We supply grippers to machine builders, who fit them to small robots and assembly machines.
They need a pneumatic three-jaw centric gripper that picks up and centres small round workpieces.

1. Workpieces weigh up to 1.25 kg and are held from outside or inside. Each jaw travels 2.5 mm, all three in step. Centring repeats within 0.02 mm.
2. At 6 bar, with 20 mm fingers, the three jaws together close with 255 N and open with 270 N.
3. Supply is filtered air at 2 to 8 bar. A stroke takes at most 0.05 s.
4. With jaws open it fits a 62 mm circle and is at most 30 mm high. Mass is at most 135 g without fingers.
5. It fits our adapters: three screws 30 mm apart, midway between the jaws, either M3 from the finger side or M4 from the robot side. Two 2 mm dowels sit on the same circle, in line with two jaws.
6. Our fingers use two M2.5 screws with 4 mm centring sleeves, 13.1 and 21.1 mm from the axis when closed.
7. Customers connect air by M3 side fittings, or without hoses through the adapter. Its two outlets lie 17.2 mm from the axis, 17 degrees to each side of one mounting screw.
8. Our 4 mm round magnetic switches must fit and report both end positions.
9. An optional sprung ejector has three pins on a 24.2 mm circle, midway between the jaws. They need 3 mm guide holes.
10. It works from 5 to 90 °C and meets IP40.
11. Our name and type labels are readable from the finger side.
12. We sell 1,500 a year, made in batches. It is a premium product: accuracy and life come before price, but waste does not.
13. We are a precision machining shop. This volume cannot repay dies for metal parts.

# The design

**What 255 N at the fingers asks for**

I start with the grip. At a friction of 0.1 between finger and work, 255 N holds 25.5 N. A 1.25 kg part weighs 12.3 N, so about 1 g is left for the robot's acceleration. The force target is sensible and I design to it.

Three radial cylinders, one behind each jaw, are the direct answer. Each needs at least 90 N / 0.6 MPa = 150 mm², a 14 mm bore before any friction. Nothing yet keeps them in step, so they also need a linking ring. I choose one double-acting piston on the gripper's axis instead. It moves a single wedge with three sloping T-slots, and each jaw has a head in one slot. Going down, the slot floors push the jaws out. Going up, the slot lips hook the jaws in. All three slopes are cut in one piece, so that piece sets the centring.

The slope settles force against height. I take 25 N of seal drag and a friction of 0.1. A 28 mm bore with a 7 mm rod gives 577 mm² × 0.6 MPa = 346 N closing and 616 mm² × 0.6 MPa = 369 N opening. At 45 degrees the wedge passes on 0.82 of the net force: 321 × 0.82 = 263 N, before the jaw guides take their share. That is too close to 255 N. At 20 degrees the piston must travel about 7 mm, and the extra 3 mm is needed twice, in the cylinder and in the wedge's room. The gripper would then be about 33 mm high. At 33 degrees the factor is 1.25, which gives 401 N before the guides, and 4 mm of piston gives 4 × tan 33° = 2.6 mm. The hooks have 0.08 mm of play square to the slope, or 0.1 mm radially, so the jaw moves 2.5 mm.

With 20 mm fingers I estimate 326 N closing and 356 N opening. If friction rises to 0.15, that falls to 278 and 306 N. All four figures are still to be tested. A 25 mm bore would scale the first to about 250 N, which is short. A larger bore runs into the mounting screws: at 28 mm, only 0.9 mm is left between the M4 threads and the cover's register.

**Keeping a tilted jaw straight**

The finger pulls 20 mm below the jaw face, while the guide's middle is 6.5 mm above it. At 8 bar a jaw may press with about 160 N, so the moment is 160 × 26.5 = 4,240 N·mm. The jaw is 14.8 mm long, but when open only about 12.3 mm of it is guided. The couple is then 4,240 / (2/3 × 12.3) = 517 N. The wedge's axial force on the jaw's inner end works against this moment; I leave that help out. On the guide's lips the 517 N fall on two strips 1.4 mm wide and half the guided length, about 30 MPa on average and twice that at the end. 7075-T6 yields at about 500 MPa; wear of the anodised slots is still to be tested.

Each guide is a T-slot 12 mm wide and 6 mm high with a 7.3 mm neck. Its ceiling is relieved by 0.3 mm in the middle, so the jaw bears on two outer lands and does not rock on a centre high spot. The ribs are ground to match the anodised slots and leave about 0.02 mm of play.

The jaws and the wedge are 16MnCr5, milled or turned, case hardened and ground. At 8 bar each closing jaw takes 154 N along the axis, which is 154 / sin 33° = 283 N square to the slope. The two hooks share about 10 mm², so they see 28 MPa.

The housing and cover are 7075-T6, turned and milled from bar, then hard anodised. In steel they would weigh 2.8 times as much and break the mass limit on their own.

**Two stops, and a rod that runs clear of the floor**

The wedge is guided by its 17.96 mm rim in an 18 mm room. The piston is guided by a split acetal ring in the bore. The 6.98 mm rod passes a 7.2 mm hole in the floor between them, where an O-ring seals it. A third close guide there would fight the other two.

When closed, the wedge meets the underside of the floor. When open, the piston meets its top. The cover therefore takes no blows, only pressure: 0.8 MPa on 28.8 mm is 521 N, or 87 N on each of six M2 screws. One M3 screw ties piston to wedge. Closing at 8 bar loads it with 462 N / 5.03 mm² = 92 MPa, besides its preload. A small O-ring in the rod's end stops air leaking past that screw.

**Air by hose or through the adapter**

Each M3 side port meets an upright 1.5 mm drilling, which rises to an M2 tapped hole through the cover. For hose-free use, plugs shut the side ports. For hoses, two M2 grub screws move from keeping holes in the cover into the face ports. The grub screws thus always stay with the gripper.

A crescent window joins each drilling to the bore. The narrowest place is where the two meet, about 0.9 mm². Opening sweeps 616 × 4 = 2.5 cm³. In 0.05 s that is under 60 m/s there, against 340 m/s for sound, so the sweep itself should not choke there; filling and venting times are still to be worked out.

The upper window lies in the cover's register, which is 28.8 mm wide. The fitted piston seal passes it untouched, and a 0.8 mm ramp then squeezes the seal into the bore. In service the seal reaches neither window.

A bonded magnet ring on the piston works the switches. They sit in two 4.2 mm C-slots with 3.2 mm necks, 40 degrees to each side of one jaw. There is no cable in the gripper itself.

**Closing the middle**

A moulded PA6 cap covers the wedge. It is the one piece where a small mould makes sense, since six snap legs in one piece replace screws for which there is no room. It carries the name label in a recess. Two type labels sit in pockets in the housing. All are die-cut polyester film. Three 3 mm holes guide the ejector's pins, and narrow windows into the screw notches give room for their stops.

**Putting it together**

The dowel and rod seal go in first. The jaws slide in from outside and wait 3.9 mm short of closed. The wedge enters from the finger side, rod first, picks up all three heads 6 mm before its stop, and draws the jaws in. The piston, with magnet, seal and guide ring, goes on from the other side and is screwed to the rod. Then come passage seals, cover, plugs, cap and labels. To change a piston seal, one takes the gripper off the robot and removes the cover and one screw; the jaws stay in place.

**Check against the brief**

1. Jaw travel: met, 2.5 mm. Payload: hangs on the force in 2; at 255 N and a friction of 0.1 it is held with about 1 g to spare. At 2 bar, 90 N would hold only 9 N; the buyer must say if the payload applies there, as the fingers must then cradle it. Repeat within 0.02 mm: to be tested.
2. 255 and 270 N: to be tested; the estimates lie above both.
3. 2 to 8 bar: at 2 bar the piston gives 115 N against about 25 N of drag, so it should move; to be tested, as is the 0.05 s stroke through the check valve.
4. Size: met. The open jaws' corners lie within about 55.5 mm, and the height is 27.2 mm. Mass: met, at about 120 g.
5. Adapter screws and dowels: met; M3 clearance and M4 threads 30 mm apart, with 2 mm H7 holes at two jaws.
6. Finger screws and sleeves: met; M2.5 in 4 mm H7 seats at 13.1 and 21.1 mm.
7. Both air connections: met; M3 side ports, and face ports at 17.2 mm and 17 degrees.
8. Switches: they fit; their switching points are to be tested.
9. Ejector pins: met; 3 mm holes on a 24.2 mm circle.
10. IP40: to be tested with the jaws open, when there is a gap of 0.65 mm on each side of a jaw's nose, against a 1 mm test wire. Temperature: NBR and acetal stand about 100 °C; the glues must be chosen for 90 °C, and the seals tested at both ends.
11. Labels: all three face the finger side; their print is still to be set.
12. Cost: batches still to be costed. Life: not shown; guide wear and the piston screw's fatigue must be worked out and tested.
13. No metal dies: met for our own metal parts, all cut from bar; the magnet's maker must say if its pressing needs a new die.

One weak spot I cannot accept: the slope does not lock itself, so on its own the gripper lets go when the air goes, and a part of up to 1.25 kg can fall on someone. A double piloted check valve with a vent for servicing, rated for 2 to 8 bar and 5 to 90 °C, must therefore come in the box with every gripper; it is not in the parts list yet. It shuts the air in when the supply fails. The instructions must require it in the two air lines, close to the gripper or its adapter, since it cannot hold what a hose beyond it loses. It is no part of the gripper's own size and mass. The jaws stay under pressure after the air is shut off, so the instructions must also say to support the workpiece and open the vent before any servicing. Before release, the valve's hold on outside and inside grips and the 0.05 s stroke through it must be tested.

Centring stays open. The 0.02 mm of guide play can tip a 20 mm finger by about 0.04 mm at its end, and the wedge has up to 0.035 mm of play in its room. Air pressure should take that up the same way each time, but the centring test must show it; if not, ribs and wedge must be fitted closer. The other weak spots I accept. The ground ribs belong to their own housing, so a spare jaw must be matched. Longer fingers lower the grip. The magnet ring is made to order.

design.py (build123d, millimetres) builds the pieces and their assembly, and ends with product, the parts list, where each made piece names the folder of its shop programs. Its other words: bodies: what moves as one, the first standing still; joins: how the copies of a body hold; joints: a tree, each at 0 in the pose drawn; flexible: thin and springy; stops: copies that meet at the end of a range; loops: pins that close a linkage; order: each copy with the way it comes from, and how far; show: about six seconds of the product at work; stands: false if it is held, hung or bolted down; mounted: what a wall, door or bench holds; along: threaded on before the wire is fixed; part_of: the larger machine; yearly: how many are made in a year; spec: the ratings, loads, sizes and flows of such a product; aside: pushed off its place meanwhile; drives: what moves each axis; tools: tool points with their payload; tolerances: datums, sizes and fits that matter, by piece.

FILE: design.py
"""A double-acting piston drives a wedge hook, whose three sloping T-slots move
three base jaws 2.5 mm each in the T-slot guides of the housing."""
from math import cos, pi, radians, sin, sqrt, tan

from build123d import *


JAW_ANGLES = (90, 210, 330)
FLAT_ANGLES = (30, 150, 270)
EDGE = 0.25  # chamfer on machined edges
ENTRY = 0.3  # lead-in where one piece enters another
TAP_SINK = 0.1  # chamfer at the mouth of a thread
ON_BASE = (Align.CENTER, Align.CENTER, Align.MIN)
OUTWARD = (Align.MIN, Align.CENTER)

# Drive
STROKE = 4
SLOPE = 33  # of the wedge, from the axis
RATIO = tan(radians(SLOPE))
JAW_STROKE = STROKE * RATIO  # 2.5 at the jaw and 0.1 of backlash in the hooks
BORE_D = 28
ROD_D = 7
RATED_BAR, MOST_BAR = 6, 8
RATED_FINGER_L = 20  # at which the grip is rated

# Housing, outside: z from its jaw-side face
PROUD = 0.8  # the jaws stand out of that face
BODY_D, BODY_H = 51, 13.2
BARREL_D, HOUSING_H = 40.4, 23.3
FLAT_R, LEDGE_Z, FLANGE_FLAT_R = 19, 7.9, 22
BEVEL = 0.8
MOUNT_PITCH, MOUNT_D, MOUNT_SINK_D, NOTCH_W = 30, 3.3, 4, 6.5  # for ISO 4762 M3 screws
MOUNT_R = MOUNT_PITCH / sqrt(3)
MOUNT_THREAD, MOUNT_THREAD_DEPTH = 4, 7
STAR_R, STAR_D, STAR_SINK_D = 12.1, 3, 3.6  # guide holes for a sprung pressure star
STAR_DEPTH = 9
WINDOW_W, WINDOW_L, WINDOW_Z, WINDOW_SINK_R = 1.5, 4.2, 3.2, 13.95  # in each notch
POCKET_X, POCKET_Y, POCKET_L, POCKET_W, POCKET_DEPTH = 9.5, -15.2, 9.3, 3.4, 0.5
SENSOR_ANGLES, SENSOR_R, SENSOR_D, SENSOR_NECK = (50, 130), 17.8, 4.2, 3.2  # C-slots for 4 mm magnetic switches

# Jaw guides
NECK_W, SLOT_W = 7.3, 12
LIP_Z, SLOT_H = 2.7, 6
RELIEF = 0.3  # in the middle of the slot's ceiling
MOUTH_R = 24.5  # where the slot's lead-in begins
GUIDE_PLAY = 0.05  # the coats leave 0.02; the ribs are ground to match the anodised slots

# Housing, inside
SEAT_D = 20  # takes the cap
SEAT_DEPTH, BAY_D, BAY_W, BAY_CORNER_R = 0.5, 19.8, 11.9, 1.25  # the cap's legs stand in bays at the guides' inner ends
ROOM_D, ROOM_DEPTH = 18, 9.2  # guides the wedge's rim over the whole stroke
FLOOR_T, ROD_HOLE_D = 2.5, 7.2  # the floor only holds the rod's seal: the rod runs clear of it
FLOOR_Z = ROOM_DEPTH + FLOOR_T
ROD_GROOVE_D, GROOVE_W = 8.6, 1.3  # for 1 mm O-ring cord
ROD_GROOVE_Z = ROOM_DEPTH + FLOOR_T / 2
# The cover's register is wider than the fitted piston seal, which so passes inlet A untouched; a ramp then closes it
REGISTER_D, REGISTER_DEPTH, SEAL_RAMP, LEAD_IN = 28.8, 2.6, 0.8, 0.5
REGISTER_Z = HOUSING_H - REGISTER_DEPTH
LOCATOR_ANGLES, LOCATOR_D, LOCATOR_DRILL_D = (210, 330), 2, 1.85  # H7 holes for the adapter's ISO 2338 dowels

# Air: port A opens, port B closes
PORT_ANGLES, PORT_Z = (285, 255), 19.1  # A, B
PORT_THREAD, SPOT_D, SPOT_R = 3, 6.8, 19.8  # M3 pneumatic ports
SPOT_WALL, SPOT_CHAMFER = 0.05, 0.5  # the chamfer round each spot face runs out in the barrel
PORT_CORE_D, PORT_THREAD_DEPTH, PORT_DEPTH = 2.5, 3.4, 4.2
DUCT_R, DUCT_D, DUCT_SKEW = 16.9, 1.5, 2  # upright drillings
DUCT_ANGLES = (PORT_ANGLES[0] + DUCT_SKEW, PORT_ANGLES[1] - DUCT_SKEW)
DIRECT_R, DUCT_SEAL_D, DUCT_SEAL_DEPTH = 17.2, 4.2, 0.75  # hose-free ports and the seals under them
INLET_D, INLET_H, INLET_R, INLET_SKEW = 9, 0.6, 12.4, 7  # crescents from the bore to the drillings
INLET_ANGLES = (PORT_ANGLES[0] + INLET_SKEW, PORT_ANGLES[1] - INLET_SKEW)
INLET_ZS = (REGISTER_Z, FLOOR_Z + 0.1)
DUCT_DEPTHS = (HOUSING_H - PORT_Z, HOUSING_H - FLOOR_Z)

# Cover: z from the face that lies on the housing
TOP = PROUD + HOUSING_H
COVER_T = 3.1
SPIGOT_H, SPIGOT_PLAY = 2.3, 0.04
SPIGOT_D = REGISTER_D - SPIGOT_PLAY
COVER_GROOVE_D, COVER_GROOVE_Z = 27.2, -1
RECESS_D, RECESS_Z = 25, -0.6  # clears the magnet
SCREW_ANGLES = tuple(a + side * 18 for a in JAW_ANGLES for side in (-1, 1))
SCREW_R, SCREW_D, SCREW_L, SCREW_HEAD_D, SCREW_HEAD_H = 17, 2, 5, 3.8, 2
SCREW_CORE_D, SCREW_THREAD_DEPTH, SCREW_DRILL_DEPTH = 1.6, 5, 6.2
SCREW_CLEAR_D, SCREW_SINK_D, SCREW_SINK_DEPTH = 2.4, 4.2, 2.3
MOUNT_CLEAR_D = 4.2
DOWEL_ANGLE, DOWEL_D, DOWEL_L, DOWEL_DEPTH, DOWEL_CLEAR_D = 90, 2.5, 6, 4, 2.6  # clocks the cover
DOWEL_PRESS, DOWEL_DRILL_D, DOWEL_DRILL_DEPTH = 0.02, 2.35, 4.6
# The hose-free ports are tapped. While they feed the gripper, their two sealing grub screws are kept in holes of
# their own; for hoses on A and B they are moved into the ports, where they lie below the mounting face
GRUB_D, GRUB_L, GRUB_SUNK, KEEP_ANGLES = 2, 2.5, 0.3, (10, 170)  # ISO 4026

# Wedge hook: z from its small end
WEDGE_PLAY, WEDGE_H = 0.04, 4.5  # the housing's coat and the limits leave 0.015 to 0.035 of play
WEDGE_D = ROOM_D - WEDGE_PLAY
WEDGE_Z = PROUD + ROOM_DEPTH - WEDGE_H
ROD_PLAY, PILOT_DEPTH = 0.02, 2.5  # in the piston's pilot
ROD_RELIEF_W, ROD_RELIEF_D = 0.6, 6.6  # for the grinding wheel
ROD_L = FLOOR_T + STROKE + PILOT_DEPTH
ROD_THREAD, ROD_CORE_D, ROD_THREAD_DEPTH, ROD_DRILL_DEPTH = 3, 2.5, 7, 8
SCREW_SEAL_D, SCREW_SEAL_DEPTH = 5.5, 0.75  # in the rod's end: shuts the way through the piston's screw hole
RAMP_R = 2.6  # the slots' floors at the small end
HEAD_SLOT_W, HEAD_SLOT_T, HOOK_GAP, HOOK_T = 6.3, 2.6, 3.4, 2.5
HOOK_END = 5.8  # up the slope, where the hooks end in a land
HOOK_PLAY = 0.08  # of a jaw's head in its slot
JAW_WAIT = 3.9  # how far out the jaws stand when the wedge is hooked on; 0.7 more or less will do
WEDGE_WAIT = JAW_WAIT / RATIO

# Base jaw: x from the gripper's axis when closed, z from the finger face
JAW_IN, JAW_OUT, JAW_W = 9.7, 24.5, 7
RIB_W = SLOT_W - GUIDE_PLAY
RIB_Z = PROUD + LIP_Z + GUIDE_PLAY / 2
JAW_H = RIB_Z + SLOT_H - GUIDE_PLAY
JAW_MID_Z = (RIB_Z + JAW_H) / 2
UNDERCUT_W, UNDERCUT_DEPTH = 0.8, 0.25  # grinding relief under the ribs
FINGER_X, FINGER_PITCH, SLEEVE_D, SLEEVE_SINK_D = 13.1, 8, 4, 4.3  # seats for 4 mm centring sleeves
FINGER_XS = (FINGER_X, FINGER_X + FINGER_PITCH)
SLEEVE_DEPTH, FINGER_THREAD, FINGER_CORE_D, FINGER_THREAD_DEPTH, FINGER_DRILL_DEPTH = 2, 2.5, 2.05, 6.5, 7.8
NOSE_W, NOSE_Z, NOSE_TIP, NOSE_ROOT_R, FOOT_CHAMFER = 6, 1.7, 2.1, 0.4, 0.4
WEB_W, HOOK_GROOVE = 3.2, 2.6

# Piston: z from its stop face
PISTON_PLAY, STOP_D, STOP_H, RIM_H = 0.3, 12, 0.2, 4.7  # only the guide ring touches the bore
PISTON_GROOVE_D, PISTON_GROOVE_W, PISTON_GROOVE_Z = 25.5, 1.8, 3.4
RING_BORE, RING_W, RING_Z, RING_PLAY, RING_GAP = 26.4, 1.2, 1.35, 0.06, 1.2  # split guide ring
MAGNET_D, MAGNET_BORE, MAGNET_H, GLUE_GAP = 23, 17, 1.5, 0.1
PISTON_H = STOP_H + RIM_H + MAGNET_H
PISTON_Z = PROUD + FLOOR_Z + STROKE
PISTON_CLEAR_D, PISTON_SINK_D, PISTON_SINK_DEPTH = 3.2, 7, 1.8

# Centre cap: z from its outer face
CAP_Z, CAP_D, CAP_FLAT_R, CAP_CHAMFER = 0.2, 19.6, 9, 0.4
CAP_T = PROUD + SEAT_DEPTH - CAP_Z
LEG_ANGLES = tuple(a + side * 30 for a in JAW_ANGLES for side in (-1, 1))
LEG_W, LEG_T, LEG_ROOT_R, LEG_DRAFT, LEG_TAPER = 1.5, 0.6, 0.3, 1, 3  # snap legs
BARB_D, BARB_CREST, BARB_H, BARB_PLAY = 20.4, 0.2, 1.2, 0.1
LEG_CATCH_Z = PROUD + LIP_Z + BARB_PLAY - CAP_Z
LEG_TIP_Z = LEG_CATCH_Z + BARB_H
CAP_LABEL_D, CAP_LABEL_FLAT_R = 17.3, 7.6
LABEL_T, LABEL_PLAY, CAP_RECESS = 0.2, 0.15, 0.25

# Port plug: z from the face under its head
PLUG_AF, PLUG_HEAD_H, PLUG_SLOT_W, PLUG_SLOT_DEPTH = 5, 2, 1.25, 0.9
PLUG_L, WASHER_D, WASHER_T = 3, 4.8, 0.4

# Standard parts inside
PISTON_SEAL, ROD_SEAL, COVER_SEAL, DUCT_SEAL = (25, 1.5), (6.8, 1), (27, 1), (GRUB_D, 1)  # O-rings, bore and cord
SCREW_SEAL = (ROD_THREAD, 1)
PISTON_SCREW_L, PISTON_SCREW_HEAD_D, PISTON_SCREW_HEAD_H = 8, 5.7, 1.65  # ISO 7380


def polar(r, angles, z=0):
    """Places at radius r whose x axes point outward."""
    return [Rot(0, 0, a) * Pos(r, 0, z) for a in angles]


def radial(angle, r=0, z=0):
    """The upright plane at radius r that faces outward; its y axis points up."""
    out = Vector(cos(radians(angle)), sin(radians(angle)), 0)
    return Plane(out * r + Vector(0, 0, z), x_dir=(-out.Y, out.X, 0), z_dir=out)


def ramp(angle, z=0):
    """The floor of a wedge slot: it faces the jaw, and its y axis climbs the slope."""
    upright = radial(angle, RAMP_R, z)
    return Plane(upright.origin, upright.x_dir, upright.z_dir * cos(radians(SLOPE)) - Vector(0, 0, sin(radians(SLOPE))))


def ramp_x(z, above=0):
    """Radius, at height z of a closed jaw, of the slope that lies `above` the slot's floor."""
    return RAMP_R + (z - WEDGE_Z) * RATIO + above / cos(radians(SLOPE))


def nose_front():
    """Corners (x, z) of the jaw's nose, from its back down the sloping head to its underside."""
    return [(ramp_x(JAW_H, HOOK_PLAY), JAW_H), (NOSE_TIP, (NOSE_TIP - ramp_x(0, HOOK_PLAY)) / RATIO),
            (NOSE_TIP, NOSE_Z + FOOT_CHAMFER), (NOSE_TIP + FOOT_CHAMFER, NOSE_Z)]


def flare(width):
    """Corners of a 45 degree lead-in that widens a slot toward +x."""
    return (0, -width / 2), (1, -width / 2 - 1), (1, width / 2 + 1), (0, width / 2)


def sensor_slots():
    with BuildSketch() as slots:
        with Locations(*polar(SENSOR_R, SENSOR_ANGLES)):
            Circle(SENSOR_D / 2)
            Rectangle(BODY_D / 2, SENSOR_NECK, align=OUTWARD)
    return slots.sketch


def three_flats(d, flat_r):
    """A disc with a flat toward each jaw."""
    with BuildSketch() as disc:
        Circle(d / 2)
        with Locations(*polar(flat_r, JAW_ANGLES)):
            Rectangle(d, d, align=OUTWARD, mode=Mode.SUBTRACT)
    return disc.sketch


def make_housing():
    body, barrel, bore, register = BODY_D / 2, BARREL_D / 2, BORE_D / 2, REGISTER_D / 2
    rod, room, seat = ROD_HOLE_D / 2, ROOM_D / 2, SEAT_D / 2
    with BuildPart() as housing:
        with BuildSketch(Plane.XZ):
            Polygon((seat, 0), (body, 0), (body, BODY_H - EDGE), (body - EDGE, BODY_H), (barrel, BODY_H),
                    (barrel, HOUSING_H), (register + ENTRY, HOUSING_H), (register, HOUSING_H - LEAD_IN), (register, REGISTER_Z),
                    (bore, REGISTER_Z - SEAL_RAMP), (bore, FLOOR_Z), (rod, FLOOR_Z), (rod, ROOM_DEPTH + EDGE), (rod + EDGE, ROOM_DEPTH),
                    (room, ROOM_DEPTH), (room, SEAT_DEPTH + ENTRY), (room + ENTRY, SEAT_DEPTH), (seat, SEAT_DEPTH), align=None)
            with Locations((0, ROD_GROOVE_Z)):
                Rectangle(ROD_GROOVE_D, GROOVE_W, mode=Mode.SUBTRACT)
        revolve(axis=Axis.Z)

        # Bays for the cap's legs, which catch behind the lips
        with BuildSketch(mode=Mode.PRIVATE) as bay:
            Circle(BAY_D / 2)
            Rectangle(BAY_D, BAY_W, align=OUTWARD, mode=Mode.INTERSECT)
            fillet(bay.vertices().filter_by_position(Axis.X, rod, room), BAY_CORNER_R)
        with BuildSketch(Plane.XY.offset(SEAT_DEPTH)):
            with Locations(*polar(0, JAW_ANGLES)):
                add(bay.sketch)
        extrude(amount=LIP_Z - SEAT_DEPTH, mode=Mode.SUBTRACT)

        # Necks of the guides, screw notches, label pockets and sensor slots, with their edges broken
        with BuildSketch():
            with Locations(*polar(0, JAW_ANGLES)):
                Rectangle(BODY_D, NECK_W, align=OUTWARD)
        extrude(amount=LIP_Z + SLOT_H + RELIEF, mode=Mode.SUBTRACT)
        with BuildSketch():
            with Locations(*polar(MOUNT_R, FLAT_ANGLES)):
                Circle(NOTCH_W / 2)
                Rectangle(body, NOTCH_W, align=OUTWARD)
        extrude(amount=LEDGE_Z, mode=Mode.SUBTRACT)
        with BuildSketch():
            with Locations((-POCKET_X, POCKET_Y), (POCKET_X, POCKET_Y)):
                SlotOverall(POCKET_L, POCKET_W)
        extrude(amount=POCKET_DEPTH, mode=Mode.SUBTRACT)
        extrude(sensor_slots(), amount=HOUSING_H, mode=Mode.SUBTRACT)
        chamfer(housing.edges().group_by(Axis.Z)[0], EDGE)

        # T-slots with a lead-in at the mouth and chamfered lips
        with BuildSketch(Plane.XY.offset(LIP_Z)):
            with Locations(*polar(0, JAW_ANGLES)):
                Rectangle(BODY_D, SLOT_W, align=OUTWARD)
            with Locations(*polar(MOUTH_R, JAW_ANGLES)):
                Polygon(*flare(SLOT_W), align=None)
        extrude(amount=SLOT_H, mode=Mode.SUBTRACT)
        with BuildSketch(*[radial(a, 0, LIP_Z - EDGE) for a in JAW_ANGLES]):
            Polygon(*flare(NECK_W), rotation=90, align=None)
        extrude(amount=BODY_D, mode=Mode.SUBTRACT)

        # Stepped flats between the guides
        with BuildSketch(*[Plane.XZ.rotated((0, 0, a)) for a in FLAT_ANGLES]):
            Polygon((FLAT_R - BEVEL, 0), (BODY_D, 0), (BODY_D, BODY_H), (FLANGE_FLAT_R - EDGE, BODY_H),
                    (FLANGE_FLAT_R, BODY_H - EDGE), (FLANGE_FLAT_R, LEDGE_Z + EDGE), (FLANGE_FLAT_R - EDGE, LEDGE_Z),
                    (FLAT_R, LEDGE_Z), (FLAT_R, BEVEL), align=None)
        extrude(amount=body, both=True, mode=Mode.SUBTRACT)
        with BuildSketch():
            with Locations(*polar(FLAT_R - EDGE, FLAT_ANGLES)):
                Polygon(*flare(NOTCH_W), align=None)
        extrude(amount=LEDGE_Z, mode=Mode.SUBTRACT)

        # Mounting holes: M3 screws pass from below, M4 screws hold from above
        with Locations(*[p * Rot(180, 0, 0) for p in polar(MOUNT_R, FLAT_ANGLES, LEDGE_Z)]):
            CounterSinkHole(MOUNT_D / 2, MOUNT_SINK_D / 2, HOUSING_H, 90)
        with Locations(*polar(MOUNT_R, FLAT_ANGLES, HOUSING_H)):
            CounterSinkHole(MOUNT_THREAD / 2, MOUNT_THREAD / 2 + TAP_SINK, MOUNT_THREAD_DEPTH, 90)

        # Guide holes and stop windows for the pressure star
        with Locations(*[p * Rot(180, 0, 0) for p in polar(STAR_R, FLAT_ANGLES)]):
            CounterSinkHole(STAR_D / 2, STAR_SINK_D / 2, STAR_DEPTH, 90)
        with BuildSketch(*[radial(a, STAR_R, WINDOW_Z) for a in FLAT_ANGLES]):
            SlotOverall(WINDOW_L, WINDOW_W, rotation=90)
        extrude(amount=MOUNT_R - STAR_R, mode=Mode.SUBTRACT)
        with BuildSketch(*[radial(a, WINDOW_SINK_R + 2 * EDGE, WINDOW_Z) for a in FLAT_ANGLES]):
            SlotOverall(WINDOW_L + 4 * EDGE, WINDOW_W + 4 * EDGE, rotation=90)
        extrude(amount=-2 * EDGE, taper=45, mode=Mode.SUBTRACT)

        # Cover screws, the cover's dowel and the adapter's two
        with Locations(*polar(SCREW_R, SCREW_ANGLES, HOUSING_H)):
            Hole(SCREW_CORE_D / 2, SCREW_DRILL_DEPTH)
            CounterSinkHole(SCREW_D / 2, SCREW_D / 2 + TAP_SINK, SCREW_THREAD_DEPTH, 90)
        with Locations(*polar(MOUNT_R, [DOWEL_ANGLE], HOUSING_H)):
            Hole(DOWEL_DRILL_D / 2, DOWEL_DRILL_DEPTH)
            CounterSinkHole((DOWEL_D - DOWEL_PRESS) / 2, DOWEL_D / 2 + EDGE, DOWEL_DEPTH, 90)
        with Locations(*polar(MOUNT_R, LOCATOR_ANGLES, HOUSING_H)):
            Hole(LOCATOR_DRILL_D / 2, DOWEL_DRILL_DEPTH)
            CounterSinkHole(LOCATOR_D / 2, LOCATOR_D / 2 + ENTRY, DOWEL_DEPTH, 90)

        # Air ways: side port, upright drilling with its seal's seat, inlet to the bore
        for angle, duct_angle, depth, inlet_angle, inlet_z in zip(PORT_ANGLES, DUCT_ANGLES, DUCT_DEPTHS, INLET_ANGLES, INLET_ZS):
            with BuildSketch(Plane.XZ.rotated((0, 0, angle))):
                with Locations((SPOT_R, PORT_Z)):
                    Polygon((0, 0), (SPOT_WALL + SPOT_CHAMFER, 0), (SPOT_WALL + SPOT_CHAMFER, SPOT_D / 2 + SPOT_CHAMFER),
                            (SPOT_WALL, SPOT_D / 2), (0, SPOT_D / 2), align=None)
            revolve(axis=Axis((0, 0, PORT_Z), radial(angle).z_dir), mode=Mode.SUBTRACT)
            with Locations(radial(angle, SPOT_R, PORT_Z)):
                Hole(PORT_CORE_D / 2, PORT_DEPTH)
                CounterSinkHole(PORT_THREAD / 2, PORT_THREAD / 2 + TAP_SINK, PORT_THREAD_DEPTH, 90)
            with Locations(*polar(DUCT_R, [duct_angle], HOUSING_H)):
                Hole(DUCT_D / 2, depth)
            with Locations(*polar(DIRECT_R, [duct_angle], HOUSING_H)):
                Hole(DUCT_SEAL_D / 2, DUCT_SEAL_DEPTH)
            with Locations(*polar(INLET_R, [inlet_angle], inlet_z)):
                Cylinder(INLET_D / 2, INLET_H, align=ON_BASE, mode=Mode.SUBTRACT)
    return housing.part


def make_cover():
    rim, spigot = BARREL_D / 2, SPIGOT_D / 2
    with BuildPart() as cover:
        with BuildSketch(Plane.XZ):
            Polygon((0, RECESS_Z), (RECESS_D / 2, RECESS_Z), (RECESS_D / 2, -SPIGOT_H), (spigot - EDGE, -SPIGOT_H),
                    (spigot, EDGE - SPIGOT_H), (spigot, 0), (rim - EDGE, 0), (rim, EDGE), (rim, COVER_T - EDGE),
                    (rim - EDGE, COVER_T), (0, COVER_T), align=None)
            with Locations((COVER_GROOVE_D / 2, COVER_GROOVE_Z)):
                Rectangle(rim, GROOVE_W, align=OUTWARD, mode=Mode.SUBTRACT)
        revolve(axis=Axis.Z)
        extrude(sensor_slots(), amount=COVER_T, mode=Mode.SUBTRACT)
        with Locations(*polar(SCREW_R, SCREW_ANGLES, COVER_T)):
            CounterBoreHole(SCREW_CLEAR_D / 2, SCREW_SINK_D / 2, SCREW_SINK_DEPTH)
        with Locations(*polar(MOUNT_R, FLAT_ANGLES, COVER_T)):
            Hole(MOUNT_CLEAR_D / 2)
        with Locations(*polar(MOUNT_R, [DOWEL_ANGLE], COVER_T)):
            Hole(DOWEL_CLEAR_D / 2)
        # The adapter's dowels pass freely into the housing
        with Locations(*polar(MOUNT_R, LOCATOR_ANGLES, COVER_T)):
            CounterSinkHole(SCREW_CLEAR_D / 2, SCREW_CLEAR_D / 2 + ENTRY, counter_sink_angle=90)
        # Hose-free ports, on which the adapter's O-rings seal, and the holes that keep their grub screws
        with Locations(*polar(DIRECT_R, DUCT_ANGLES + KEEP_ANGLES, COVER_T)):
            CounterSinkHole(GRUB_D / 2, GRUB_D / 2 + TAP_SINK, counter_sink_angle=90)
    return cover.part


def make_base_jaw():
    with BuildPart() as jaw:
        # Finger pad and neck
        with BuildSketch() as pad:
            with Locations((JAW_IN, 0)):
                Rectangle(JAW_OUT - JAW_IN, JAW_W, align=OUTWARD)
            chamfer(pad.vertices(), EDGE)
        extrude(amount=RIB_Z)
        chamfer(jaw.edges().group_by(Axis.Z)[0], EDGE)
        with Locations((JAW_IN, 0, NOSE_Z)):
            Box(EDGE, JAW_W, RIB_Z - NOSE_Z, align=(*OUTWARD, Align.MIN))

        # Guide ribs
        with BuildSketch(Plane.YZ.offset(JAW_IN)) as ribs:
            with Locations((0, (RIB_Z + JAW_H) / 2)):
                Rectangle(RIB_W, JAW_H - RIB_Z)
            chamfer(ribs.vertices(), EDGE)
            with Locations(*[(side * (JAW_W + UNDERCUT_W) / 2, RIB_Z) for side in (-1, 1)]):
                Rectangle(UNDERCUT_W, 2 * UNDERCUT_DEPTH, mode=Mode.SUBTRACT)
        extrude(amount=JAW_OUT - JAW_IN)

        # Nose: it runs above the cap, and its sloping head lies in the wedge
        with BuildSketch(Plane.XZ):
            Polygon((JAW_IN, NOSE_Z), (JAW_IN, JAW_H), *nose_front(), align=None)
        extrude(amount=NOSE_W / 2, both=True)
        with BuildSketch(Plane.XY.offset(NOSE_Z)):
            with Locations((JAW_IN - NOSE_ROOT_R, 0)):
                Rectangle(NOSE_ROOT_R, NOSE_W + 2 * NOSE_ROOT_R, align=OUTWARD)
                with GridLocations(0, NOSE_W + 2 * NOSE_ROOT_R, 1, 2):
                    Circle(NOSE_ROOT_R, mode=Mode.SUBTRACT)
        extrude(amount=JAW_H - NOSE_Z)

        # Sloping grooves for the wedge's hooks
        with BuildSketch(ramp(0, WEDGE_Z).offset(HEAD_SLOT_T)):
            Rectangle(SLOT_W, 2 * JAW_H)
            Rectangle(WEB_W, 2 * JAW_H, mode=Mode.SUBTRACT)
        extrude(amount=HOOK_GROOVE, mode=Mode.SUBTRACT)

        # Lead-in at the head's foot, which turns the wedge into line
        with BuildSketch(Plane.YZ):
            with GridLocations(NOSE_W, 0, 2, 1), Locations((0, NOSE_Z)):
                RegularPolygon(FOOT_CHAMFER, 4)
        extrude(amount=ramp_x(NOSE_Z, HEAD_SLOT_T + HOOK_GROOVE / 2), mode=Mode.SUBTRACT)

        # Finger screws with their sleeve seats
        with Locations(*[Pos(x, 0, 0) * Rot(180, 0, 0) for x in FINGER_XS]):
            CounterSinkHole(SLEEVE_D / 2, SLEEVE_SINK_D / 2, SLEEVE_DEPTH, 90)
            CounterBoreHole(FINGER_CORE_D / 2, FINGER_THREAD / 2, FINGER_THREAD_DEPTH, FINGER_DRILL_DEPTH)
    return jaw.part


def make_wedge_hook():
    head, rod, top = WEDGE_D / 2, (ROD_D - ROD_PLAY) / 2, WEDGE_H + ROD_L
    ramps, small = [ramp(a) for a in JAW_ANGLES], ramp_x(WEDGE_Z, HEAD_SLOT_T + HOOK_T)
    with BuildPart() as wedge:
        with BuildSketch(Plane.XZ):
            Polygon((0, 0), (small, 0), (head, (head - small) / RATIO), (head, WEDGE_H - ENTRY), (head - ENTRY, WEDGE_H),
                    (ROD_RELIEF_D / 2, WEDGE_H), (ROD_RELIEF_D / 2, WEDGE_H + ROD_RELIEF_W), (rod, WEDGE_H + ROD_RELIEF_W),
                    (rod, top - 2 * EDGE), (rod - EDGE, top), (0, top), align=None)
        revolve(axis=Axis.Z)
        with Locations((0, 0, top)):
            CounterBoreHole(ROD_CORE_D / 2, SCREW_SEAL_D / 2, SCREW_SEAL_DEPTH, ROD_DRILL_DEPTH)
        with Locations((0, 0, top - SCREW_SEAL_DEPTH)):
            CounterSinkHole(ROD_THREAD / 2, ROD_THREAD / 2 + TAP_SINK, ROD_THREAD_DEPTH - SCREW_SEAL_DEPTH, 90)

        # Three sloping T-slots, whose lips are the hooks; the gap between them flares at their ends
        with BuildSketch(*[floor.offset(HEAD_SLOT_T - EDGE) for floor in ramps]):
            with Locations((0, HOOK_END)):
                Rectangle(WEDGE_D, WEDGE_H, align=(Align.CENTER, Align.MIN))
            with Locations((0, HOOK_END - ENTRY)):
                Polygon(*flare(HOOK_GAP), rotation=90, align=None)
        extrude(amount=head, mode=Mode.SUBTRACT)
        with BuildSketch(*ramps):
            Rectangle(HOOK_GAP, WEDGE_D)
        extrude(amount=head, mode=Mode.SUBTRACT)
        with BuildSketch(*ramps):
            Rectangle(HEAD_SLOT_W, WEDGE_D)
        extrude(amount=HEAD_SLOT_T, mode=Mode.SUBTRACT)
    return wedge.part


def make_piston():
    rim, hub, shoulder = (BORE_D - PISTON_PLAY) / 2, (MAGNET_BORE - GLUE_GAP) / 2, STOP_H + RIM_H
    with BuildPart() as piston:
        with BuildSketch(Plane.XZ):
            Polygon((0, PILOT_DEPTH), (ROD_D / 2, PILOT_DEPTH), (ROD_D / 2, EDGE), (ROD_D / 2 + EDGE, 0), (STOP_D / 2, 0),
                    (STOP_D / 2 + STOP_H, STOP_H), (rim - EDGE, STOP_H), (rim, STOP_H + EDGE), (rim, shoulder - EDGE),
                    (rim - EDGE, shoulder), (hub, shoulder), (hub, PISTON_H - EDGE), (hub - EDGE, PISTON_H),
                    (0, PISTON_H), align=None)
            with Locations((PISTON_GROOVE_D / 2, PISTON_GROOVE_Z)):
                Rectangle(rim, PISTON_GROOVE_W, align=OUTWARD, mode=Mode.SUBTRACT)
            with Locations((RING_BORE / 2, RING_Z)):
                Rectangle(rim, GROOVE_W, align=OUTWARD, mode=Mode.SUBTRACT)
        revolve(axis=Axis.Z)
        with Locations((0, 0, PISTON_H)):
            CounterBoreHole(PISTON_CLEAR_D / 2, PISTON_SINK_D / 2, PISTON_SINK_DEPTH)
    return piston.part


def make_guide_ring():
    with BuildPart() as ring:
        with BuildSketch():
            Circle((BORE_D - RING_PLAY) / 2)
            Circle(RING_BORE / 2, mode=Mode.SUBTRACT)
            Rectangle(BORE_D, RING_GAP, align=OUTWARD, mode=Mode.SUBTRACT)
        extrude(amount=RING_W)
    return ring.part


def leg_rooms():
    """The six tapered sectors in which the cap's snap legs stand."""
    with BuildPart() as rooms:
        with BuildSketch(*[radial(a, CAP_D / 4, CAP_T) for a in LEG_ANGLES]):
            Trapezoid(LEG_W, LEG_TIP_Z, 90 - LEG_TAPER, align=(Align.CENTER, Align.MIN))
        extrude(amount=CAP_D / 2)
    return rooms.part


def leg_outside():
    """Corners (r, z) from a leg's root to its barb's crest."""
    neck = CAP_D / 2 + (LEG_CATCH_Z - CAP_T) * tan(radians(LEG_DRAFT))
    return [(CAP_D / 2, CAP_T), (neck, LEG_CATCH_Z), (BARB_D / 2, LEG_CATCH_Z)]


def make_centre_cap():
    rim, lean = CAP_D / 2, tan(radians(LEG_DRAFT))
    with BuildPart() as cap:
        # Snap legs beside the jaws' noses: the bays clock them, and they catch behind the guides' lips
        with BuildSketch(Plane.XZ) as leg:
            Polygon((rim - LEG_T, CAP_T), (rim / 2, CAP_T), (rim, CAP_T / 2), *leg_outside(),
                    (BARB_D / 2, LEG_CATCH_Z + BARB_CREST), (rim - 0.1, LEG_TIP_Z),
                    (rim - LEG_T + (LEG_TIP_Z - CAP_T) * lean, LEG_TIP_Z), align=None)
            fillet(leg.vertices().sort_by_distance((rim - LEG_T, CAP_T, 0))[0], LEG_ROOT_R)
        revolve(axis=Axis.Z)
        add(leg_rooms(), mode=Mode.INTERSECT)

        # Plate with the label's recess: it lies on the seat's shoulder
        extrude(three_flats(CAP_D, CAP_FLAT_R), amount=CAP_T)
        chamfer(cap.edges().group_by(Axis.Z)[0], CAP_CHAMFER)
        extrude(three_flats(CAP_LABEL_D + 2 * LABEL_PLAY, CAP_LABEL_FLAT_R + LABEL_PLAY), amount=CAP_RECESS, mode=Mode.SUBTRACT)
    return cap.part


def make_cap_label():
    with BuildPart() as label:
        extrude(three_flats(CAP_LABEL_D, CAP_LABEL_FLAT_R), amount=LABEL_T)
    return label.part


def make_type_label():
    with BuildPart() as label:
        with BuildSketch():
            SlotOverall(POCKET_L - LABEL_PLAY, POCKET_W - LABEL_PLAY)
        extrude(amount=LABEL_T)
    return label.part


def make_port_plug():
    corner = PLUG_AF / 2 / cos(radians(30))
    with BuildPart() as plug:
        with BuildSketch():
            RegularPolygon(corner, 6)
        extrude(amount=PLUG_HEAD_H)
        # The hexagon's corners are turned off on both sides
        with BuildSketch(Plane.XZ):
            for z, way in ((0, 1), (PLUG_HEAD_H, -1)):
                Polygon((PLUG_AF / 2 - 0.05, z), (PLUG_AF, z + way * PLUG_AF / 2 * tan(radians(30))), (PLUG_AF, z), align=None)
        revolve(axis=Axis.Z, mode=Mode.SUBTRACT)
        with Locations((0, 0, PLUG_HEAD_H)):
            Box(PLUG_SLOT_W, 2 * corner, 2 * PLUG_SLOT_DEPTH, mode=Mode.SUBTRACT)
        with Locations((0, 0, -PLUG_L)):
            Cylinder(PORT_THREAD / 2, PLUG_L, align=ON_BASE)
        chamfer(plug.edges().group_by(Axis.Z)[0], EDGE)
    return plug.part


def make_ring(outside, bore, height):
    with BuildPart() as ring:
        Cylinder(outside / 2, height, align=ON_BASE)
        Hole(bore / 2)
    return ring.part


def make_o_ring(bore, cord):
    with BuildPart() as ring:
        Torus((bore + cord) / 2, cord / 2)
    return ring.part


def make_socket_screw(d, length, head_d, head_h, key, crown):
    with BuildPart() as screw:
        Cylinder(head_d / 2, head_h, align=ON_BASE)
        fillet(screw.edges().sort_by(Axis.Z)[-1], crown)
        with BuildSketch(Plane.XY.offset(head_h)):
            RegularPolygon(key / 2, 6, major_radius=False)
        extrude(amount=-0.6 * head_h, mode=Mode.SUBTRACT)
        with Locations((0, 0, -length)):
            Cylinder(d / 2, length, align=ON_BASE)
        chamfer(screw.edges().group_by(Axis.Z)[0], EDGE)
    return screw.part


def make_grub_screw(d, length, key):
    with BuildPart() as screw:
        with Locations((0, 0, -length)):
            Cylinder(d / 2, length, align=ON_BASE)
        chamfer(screw.edges().group_by(Axis.Z)[0], EDGE)
        with BuildSketch():
            RegularPolygon(key / 2, 6, major_radius=False)
        extrude(amount=-0.4 * length, mode=Mode.SUBTRACT)
    return screw.part


def make_dowel():
    with BuildPart() as dowel:
        Cylinder(DOWEL_D / 2, DOWEL_L, align=ON_BASE)
        chamfer(dowel.edges().filter_by(GeomType.CIRCLE), 0.2)
    return dowel.part

if __name__ == "__main__":
    jaw, type_label, plug = make_base_jaw(), make_type_label(), make_port_plug()
    plug_washer = make_ring(WASHER_D, PORT_THREAD, WASHER_T)
    duct_seal, port_screw = make_o_ring(*DUCT_SEAL), make_grub_screw(GRUB_D, GRUB_L, key=0.9)
    cover_screw = make_socket_screw(SCREW_D, SCREW_L, SCREW_HEAD_D, SCREW_HEAD_H, key=1.5, crown=0.2)
    piston_screw = make_socket_screw(ROD_THREAD, PISTON_SCREW_L, PISTON_SCREW_HEAD_D, PISTON_SCREW_HEAD_H, key=2, crown=1.35)
    assembly = Compound(children=[
        Location((0, 0, PROUD)) * make_housing(),  # Housing-1
        Location((0, 0, TOP)) * make_cover(),  # Cover-1
        *[place * jaw for place in polar(0, JAW_ANGLES)],  # Base jaw
        Location((0, 0, WEDGE_Z)) * make_wedge_hook(),  # Wedge hook-1
        Location((0, 0, PISTON_Z)) * make_piston(),  # Piston-1
        Location((0, 0, PISTON_Z + STOP_H + RIM_H)) * make_ring(MAGNET_D, MAGNET_BORE, MAGNET_H),  # Magnet ring-1
        Location((0, 0, PISTON_Z + PISTON_H - PISTON_SINK_DEPTH)) * piston_screw,  # Piston screw, thread lock-1
        Location((0, 0, PISTON_Z + PISTON_GROOVE_Z)) * make_o_ring(*PISTON_SEAL),  # Piston seal-1
        Location((0, 0, PISTON_Z + RING_Z - RING_W / 2)) * make_guide_ring(),  # Guide ring-1
        Location((0, 0, PISTON_Z + PILOT_DEPTH - SCREW_SEAL_DEPTH / 2)) * make_o_ring(*SCREW_SEAL),  # Screw seal-1
        Location((0, 0, PROUD + ROD_GROOVE_Z)) * make_o_ring(*ROD_SEAL),  # Rod seal-1
        Location((0, 0, TOP + COVER_GROOVE_Z)) * make_o_ring(*COVER_SEAL),  # Cover seal-1
        *[place * duct_seal for place in polar(DIRECT_R, DUCT_ANGLES, TOP - DUCT_SEAL_DEPTH / 2)],  # Duct seal
        *[place * port_screw for place in polar(DIRECT_R, KEEP_ANGLES, TOP + COVER_T - GRUB_SUNK)],  # Port screw, nylon thread seal
        *[place * cover_screw for place in polar(SCREW_R, SCREW_ANGLES, TOP + COVER_T - SCREW_SINK_DEPTH)],  # Cover screw, thread lock
        polar(MOUNT_R, [DOWEL_ANGLE], TOP - DOWEL_DEPTH)[0] * make_dowel(),  # Dowel-1
        *[radial(a, SPOT_R, PROUD + PORT_Z).location * plug_washer for a in PORT_ANGLES],  # Plug washer
        *[radial(a, SPOT_R + WASHER_T, PROUD + PORT_Z).location * plug for a in PORT_ANGLES],  # Port plug
        Location((0, 0, CAP_Z)) * make_centre_cap(),  # Centre cap-1
        Location((0, 0, CAP_Z + CAP_RECESS - LABEL_T)) * make_cap_label(),  # Cap label-1
        *[Location((x, POCKET_Y, PROUD + POCKET_DEPTH - LABEL_T)) * type_label for x in (-POCKET_X, POCKET_X)],  # Type label
    ])


def point(r, angle, z=0):
    return [r * cos(radians(angle)), r * sin(radians(angle)), z]


def beside(angle, r, aside, z):
    """The point that lies `aside` to the left of a jaw's middle plane."""
    return [round(v, 3) for v in Vector(r, aside, z).rotate(Axis.Z, angle)]


JAWS = list(enumerate(JAW_ANGLES, 1))
HOOKS, HOOK_Y = ((HEAD_SLOT_T, -1), (HEAD_SLOT_T, 1)), (HOOK_GAP + NOSE_W) / 4  # where a jaw's two hooks bear
NEWTONS_A_BAR = pi / 4 * (BORE_D ** 2 - ROD_D ** 2) / 10  # closing
HARD_ANODISED = "#b0a28e anodised aluminium"

product = {
    "name": "Pneumatic three-jaw centric gripper, size 40",
    "yearly": 1500,
    "pieces": {
        "Housing": {"folder": "housing", "material": "aluminium 7075-T6", "finish": HARD_ANODISED},
        "Cover": {"folder": "cover", "material": "aluminium 7075-T6", "finish": HARD_ANODISED},
        "Base jaw": {"folder": "base_jaw", "material": "case-hardening steel 16MnCr5", "finish": "#7e7b7f steel"},
        "Wedge hook": {"folder": "wedge_hook", "material": "case-hardening steel 16MnCr5", "finish": "#7e7b7f steel"},
        "Piston": {"folder": "piston", "material": "aluminium 7075-T6", "finish": "aluminium"},
        "Guide ring": {"folder": "guide_ring", "material": "acetal (POM)", "finish": "white plastic", "flexible": True},
        "Centre cap": {"folder": "centre_cap", "material": "PA6", "finish": "#38363a plastic"},
        "Cap label": {"folder": "cap_label", "material": "PET", "finish": "#123f68 plastic"},
        "Type label": {"folder": "type_label", "material": "PET", "finish": "#123f68 plastic"},
        # A magnet maker presses the ring to order; it is no catalogue size
        "Magnet ring": {"bought": "ring magnet 23 x 17 x 1.5, bonded NdFeB, axial", "finish": "black", "grams": 1.7},
        "Piston screw, thread lock": {"bought": f"ISO7380 M{ROD_THREAD}x{PISTON_SCREW_L}"},
        "Cover screw, thread lock": {"bought": f"ISO4762 M{SCREW_D}x{SCREW_L}"},
        "Port screw, nylon thread seal": {"bought": f"ISO4026 M{GRUB_D}x{GRUB_L}"},
        "Dowel": {"bought": f"ISO2338 {DOWEL_D}x{DOWEL_L}"},
        "Piston seal": {"bought": "ORING {}x{}".format(*PISTON_SEAL), "material": "rubber NBR"},
        "Screw seal": {"bought": "ORING {}x{}".format(*SCREW_SEAL), "material": "rubber NBR"},
        "Rod seal": {"bought": "ORING {}x{}".format(*ROD_SEAL), "material": "rubber NBR"},
        "Cover seal": {"bought": "ORING {}x{}".format(*COVER_SEAL), "material": "rubber NBR"},
        "Duct seal": {"bought": "ORING {}x{}".format(*DUCT_SEAL), "material": "rubber NBR"},
        "Port plug": {"bought": "pneumatic blanking plug M3, slotted hexagon 5, nickel-plated", "material": "brass", "finish": "nickel", "grams": 0.5,
                      "threads": [{"male": True, "d": PORT_THREAD, "pitch": 0.5, "from": [0, 0, 0], "to": [0, 0, -PLUG_L]}]},
        "Plug washer": {"bought": "polyamide sealing washer for M3 pneumatic fittings, 3 x 4.8 x 0.4", "material": "PA6", "finish": "black plastic", "grams": 0.01},
    },
    "bodies": {
        "housing": ["Housing-1"],
        "piston": ["Piston-1", "Wedge hook-1", "Magnet ring-1", "Piston seal-1", "Guide ring-1", "Screw seal-1", "Piston screw, thread lock-1"],
        **{f"jaw {n}": [f"Base jaw-{n}"] for n, _ in JAWS},
    },
    "joins": [
        ["Dowel-1", "Housing-1", "press"],
        ["Magnet ring-1", "Piston-1", "glue"],
        ["Centre cap-1", "Housing-1", "snap"],
        ["Cap label-1", "Centre cap-1", "glue"],
        ["Type label-1", "Housing-1", "glue"],
        ["Type label-2", "Housing-1", "glue"],
    ],
    "joints": [
        {"name": "stroke", "type": "slide", "on": "housing", "moves": "piston", "at": [0, 0, PISTON_Z], "axis": [0, 0, -1], "range": [0, STROKE]},
        # A jaw's range includes the hooks' backlash: the jaw itself travels 2.5
        *[{"name": f"jaw {n}", "type": "slide", "on": "housing", "moves": f"jaw {n}", "at": point(MOUNT_R, a, JAW_MID_Z),
           "axis": point(1, a), "range": [0, JAW_STROKE]} for n, a in JAWS],
    ],
    "loops": [{"type": "slot", "between": ["piston", f"jaw {n}"], "at": point(ramp_x(JAW_MID_Z, HEAD_SLOT_T / 2), a, JAW_MID_Z),
               "axis": point(1, a + 90), "along": list(ramp(a).y_dir)} for n, a in JAWS],
    "stops": [
        {"joint": "stroke", "at": 0, "between": ["Wedge hook-1", "Housing-1"]},
        {"joint": "stroke", "at": STROKE, "between": ["Piston-1", "Housing-1"]},
    ],
    # Supply: compressed air, 2 to 8 bar, from the robot's 5/2 valve through the hose-free ports in the cover;
    # the side ports are plugged. With hoses on the side ports, the port screws shut the hose-free ones.
    # There is no electric part and no cable.
    "drives": [{"joint": "stroke", "by": ["Housing-1", "Piston-1"], "rated": round(RATED_BAR * NEWTONS_A_BAR),
                "peak": round(MOST_BAR * NEWTONS_A_BAR), "speed": 200}],
    "tools": [{"on": "Base jaw-1", "at": point(FINGER_X + FINGER_PITCH / 2, JAW_ANGLES[0]), "payload_kg": 1.25}],
    "order": [
        {"put": ["Housing-1"]},
        {"put": ["Dowel-1"], "from": [0, 0, 1], "travel": 10},
        # O-rings are folded or stretched into their grooves
        {"put": ["Rod seal-1"], "from": [0, 0, 1], "travel": 20},
        *[{"put": [f"Base jaw-{n}"], "from": point(1, a), "travel": 28} for n, a in JAWS],
        # With the jaws JAW_WAIT out, the wedge rises till its hooks lie behind their heads, WEDGE_WAIT short of its stop
        # in the housing. Wedge and housing are then pushed together, and the hooks draw the jaws in.
        {"put": ["Wedge hook-1"], "from": [0, 0, -1], "travel": 16, "aside": {
            **{copy: [0, 0, WEDGE_WAIT] for copy in ("Housing-1", "Dowel-1", "Rod seal-1")},
            **{f"Base jaw-{n}": point(JAW_WAIT, a, WEDGE_WAIT) for n, a in JAWS}}},
        {"put": ["Screw seal-1"], "from": [0, 0, 1], "travel": 10},
        {"group": "piston", "steps": [
            {"put": ["Piston-1"]},
            {"put": ["Magnet ring-1"], "from": [0, 0, 1], "travel": 5},
            {"put": ["Piston seal-1"], "from": [0, 0, 1], "travel": 6},
            {"put": ["Guide ring-1"], "from": [0, 0, -1], "travel": 5}]},
        {"put": ["@piston"], "from": [0, 0, 1], "travel": 15},
        {"put": ["Piston screw, thread lock-1"], "from": [0, 0, 1], "travel": 18},
        {"put": ["Duct seal-1", "Duct seal-2"], "from": [0, 0, 1], "travel": 6},
        {"group": "cover", "steps": [
            {"put": ["Cover-1"]},
            {"put": ["Port screw, nylon thread seal-1", "Port screw, nylon thread seal-2"], "from": [0, 0, 1], "travel": 5},
            {"put": ["Cover seal-1"], "from": [0, 0, -1], "travel": 5}]},
        {"put": ["@cover"], "from": [0, 0, 1], "travel": 10},
        {"put": [f"Cover screw, thread lock-{n + 1}" for n in range(len(SCREW_ANGLES))], "from": [0, 0, 1], "travel": 12},
        *[{"put": [f"{piece}-{n}"], "from": point(1, a), "travel": 10} for n, a in enumerate(PORT_ANGLES, 1) for piece in ("Plug washer", "Port plug")],
        {"put": ["Centre cap-1"], "from": [0, 0, -1], "travel": 10},
        {"put": ["Cap label-1", "Type label-1", "Type label-2"], "from": [0, 0, -1], "travel": 5},
    ],
    "show": [
        {"move": {"stroke": STROKE}, "seconds": 1.2},
        {"move": {"stroke": 0}, "seconds": 1.2},
        {"move": {"stroke": STROKE}, "seconds": 0.6},
        {"move": {"stroke": 1}, "seconds": 0.6},
        {"move": {"stroke": 1}, "seconds": 1},
        {"move": {"stroke": STROKE}, "seconds": 0.6},
        {"move": {"stroke": 0}, "seconds": 0.8},
    ],
    "stands": False,
    "mounted": ["Housing-1"],  # by three screws, with the cover lying on the robot's adapter
    "part_of": "industrial robot",
    # Limits lie about the sizes as drawn, whose plays have room for the coats; seal grooves are H9 and h9 as in ISO 3601-2
    "tolerances": {
        "Housing": {"general": "ISO 2768-fH", "datums": [[MOUNT_R, 0, HOUSING_H], point(ROOM_D / 2, FLAT_ANGLES[0], ROOM_DEPTH / 2)], "features": [
            {"at": point(ROOM_D / 2, FLAT_ANGLES[0], ROOM_DEPTH / 2), "size": "H6", "ra": 0.4},
            {"at": [BORE_D / 2, 0, FLOOR_Z + STROKE], "size": "H7", "position": 0.03, "ra": 0.4},
            {"at": [REGISTER_D / 2, 0, HOUSING_H + COVER_GROOVE_Z], "size": "H7", "ra": 0.8},
            {"at": [ROD_HOLE_D / 2, 0, FLOOR_Z - EDGE], "size": "H9", "position": 0.03},
            {"at": [ROD_GROOVE_D / 2, 0, ROD_GROOVE_Z], "size": "H9", "position": 0.03, "ra": 1.6},
            *[{"at": point(DIRECT_R + DUCT_D, a, HOUSING_H - DUCT_SEAL_DEPTH), "place": 0.03, "ra": 1.6} for a in DUCT_ANGLES],
            *[{"at": point(MOUNT_R, a, HOUSING_H - DOWEL_DEPTH / 2), "size": "H7", "position": 0.04} for a in LOCATOR_ANGLES],
            *[{"at": beside(a, MOUNT_R, (NECK_W + SLOT_W) / 4, z), "place": 0.012, "ra": 0.8} for a in JAW_ANGLES for z in (LIP_Z, LIP_Z + SLOT_H)],
            *[{"at": beside(a, MOUNT_R, side * SLOT_W / 2, LIP_Z + SLOT_H / 2), "place": 0.012, "ra": 0.8} for a in JAW_ANGLES for side in (-1, 1)]]},
        "Cover": {"general": "ISO 2768-fH", "datums": [[MOUNT_R, 0, 0], [SPIGOT_D / 2, 0, 2 * EDGE - SPIGOT_H]], "features": [
            *[{"at": [SPIGOT_D / 2, 0, z], "size": "h7"} for z in (-EDGE / 2, 2 * EDGE - SPIGOT_H)],
            {"at": [COVER_GROOVE_D / 2, 0, COVER_GROOVE_Z], "size": "h9", "position": 0.03, "ra": 1.6}]},
        "Piston": {"general": "ISO 2768-fH", "datums": [[SCREW_SEAL_D / 2, 0, PILOT_DEPTH], [ROD_D / 2, 0, PILOT_DEPTH / 2]], "features": [
            {"at": [ROD_D / 2, 0, PILOT_DEPTH / 2], "size": "H7"},
            {"at": [(BORE_D - PISTON_PLAY) / 2, 0, RING_Z + GROOVE_W / 2 + EDGE], "size": "h9"},
            {"at": [RING_BORE / 2, 0, RING_Z], "size": "h7", "position": 0.02},
            {"at": [PISTON_GROOVE_D / 2, 0, PISTON_GROOVE_Z], "size": "h9", "position": 0.03, "ra": 1.6}]},
        # Measured before it is slit
        "Guide ring": {"general": "ISO 2768-fH", "features": [
            {"at": [-RING_BORE / 2, 0, RING_W / 2], "size": "H8"}, {"at": [(RING_PLAY - BORE_D) / 2, 0, RING_W / 2], "size": "h8"}]},
        # The ribs' limits hold about the matched size: the slot as anodised, less the running play
        "Base jaw": {"general": "ISO 2768-fH", "features": [
            *[{"at": [MOUNT_R, (NECK_W + SLOT_W) / 4, z], "place": 0.005, "ra": 0.4} for z in (RIB_Z, JAW_H)],
            *[{"at": [MOUNT_R, side * RIB_W / 2, JAW_MID_Z], "place": 0.005, "ra": 0.4} for side in (-1, 1)],
            *[{"at": [ramp_x(JAW_MID_Z, above), side * HOOK_Y, JAW_MID_Z], "place": 0.01, "ra": 0.4} for above, side in ((HOOK_PLAY, 0), *HOOKS)],
            *[{"at": [x, 0, SLEEVE_DEPTH / 2], "size": "H7", "position": 0.02} for x in FINGER_XS]]},
        # The slots' floors keep the jaws in step as they open, the hooks' undersides as they close
        "Wedge hook": {"general": "ISO 2768-fH", "datums": [point(ROD_D, FLAT_ANGLES[0], WEDGE_H), point(WEDGE_D / 2, FLAT_ANGLES[0], WEDGE_H / 2)], "features": [
            {"at": point(WEDGE_D / 2, FLAT_ANGLES[0], WEDGE_H / 2), "size": "h5", "ra": 0.2},
            {"at": [(ROD_D - ROD_PLAY) / 2, 0, WEDGE_H + ROD_L / 2], "size": "h6", "position": 0.01, "ra": 0.2},
            {"at": [(ROD_THREAD + SCREW_SEAL_D) / 4, 0, WEDGE_H + ROD_L - SCREW_SEAL_DEPTH], "place": 0.03, "ra": 1.6},
            *[{"at": beside(a, ramp_x(WEDGE_Z + WEDGE_H / 2, above), side * HOOK_Y, WEDGE_H / 2), "place": 0.01, "ra": 0.4}
              for a in JAW_ANGLES for above, side in ((0, 0), *HOOKS)]]},
    },
    "spec": {
        "size": [BODY_D, None, 27.2],
        "grams": 120,
        "ip": 40,
        "celsius": [5, 90],
        "mates": [["Housing-1", "M3"], ["Base jaw-1", "M2.5"]],
        "work": [{"drive": "stroke", "by": "fluid", "out": "jaw 1", "travel": 2.5, "newtons": 255, "rated": round(RATED_BAR * NEWTONS_A_BAR)}],
        # Each jaw takes its third of the closing and of the opening force, out on its finger
        "loads": [{"in": "Housing-1", "bar": MOST_BAR},
                  *[{"on": f"Base jaw-{n}", "newtons": newtons, "way": point(way, a), "at": point(FINGER_X, a, -RATED_FINGER_L)}
                    for n, a in JAWS for newtons, way in ((85, 1), (90, -1))]],
        # Port A feeds the room over the piston, port B the room under it
        "flows": [{"of": "air", "bar": RATED_BAR, "in": point(DIRECT_R, duct, TOP + COVER_T - 0.5),
                   "out": point(ROD_D, duct, z), "open": {"stroke": STROKE / 2}}
                  for duct, z in zip(DUCT_ANGLES, (TOP + RECESS_Z - EDGE, PROUD + FLOOR_Z + 1))],
    },
}
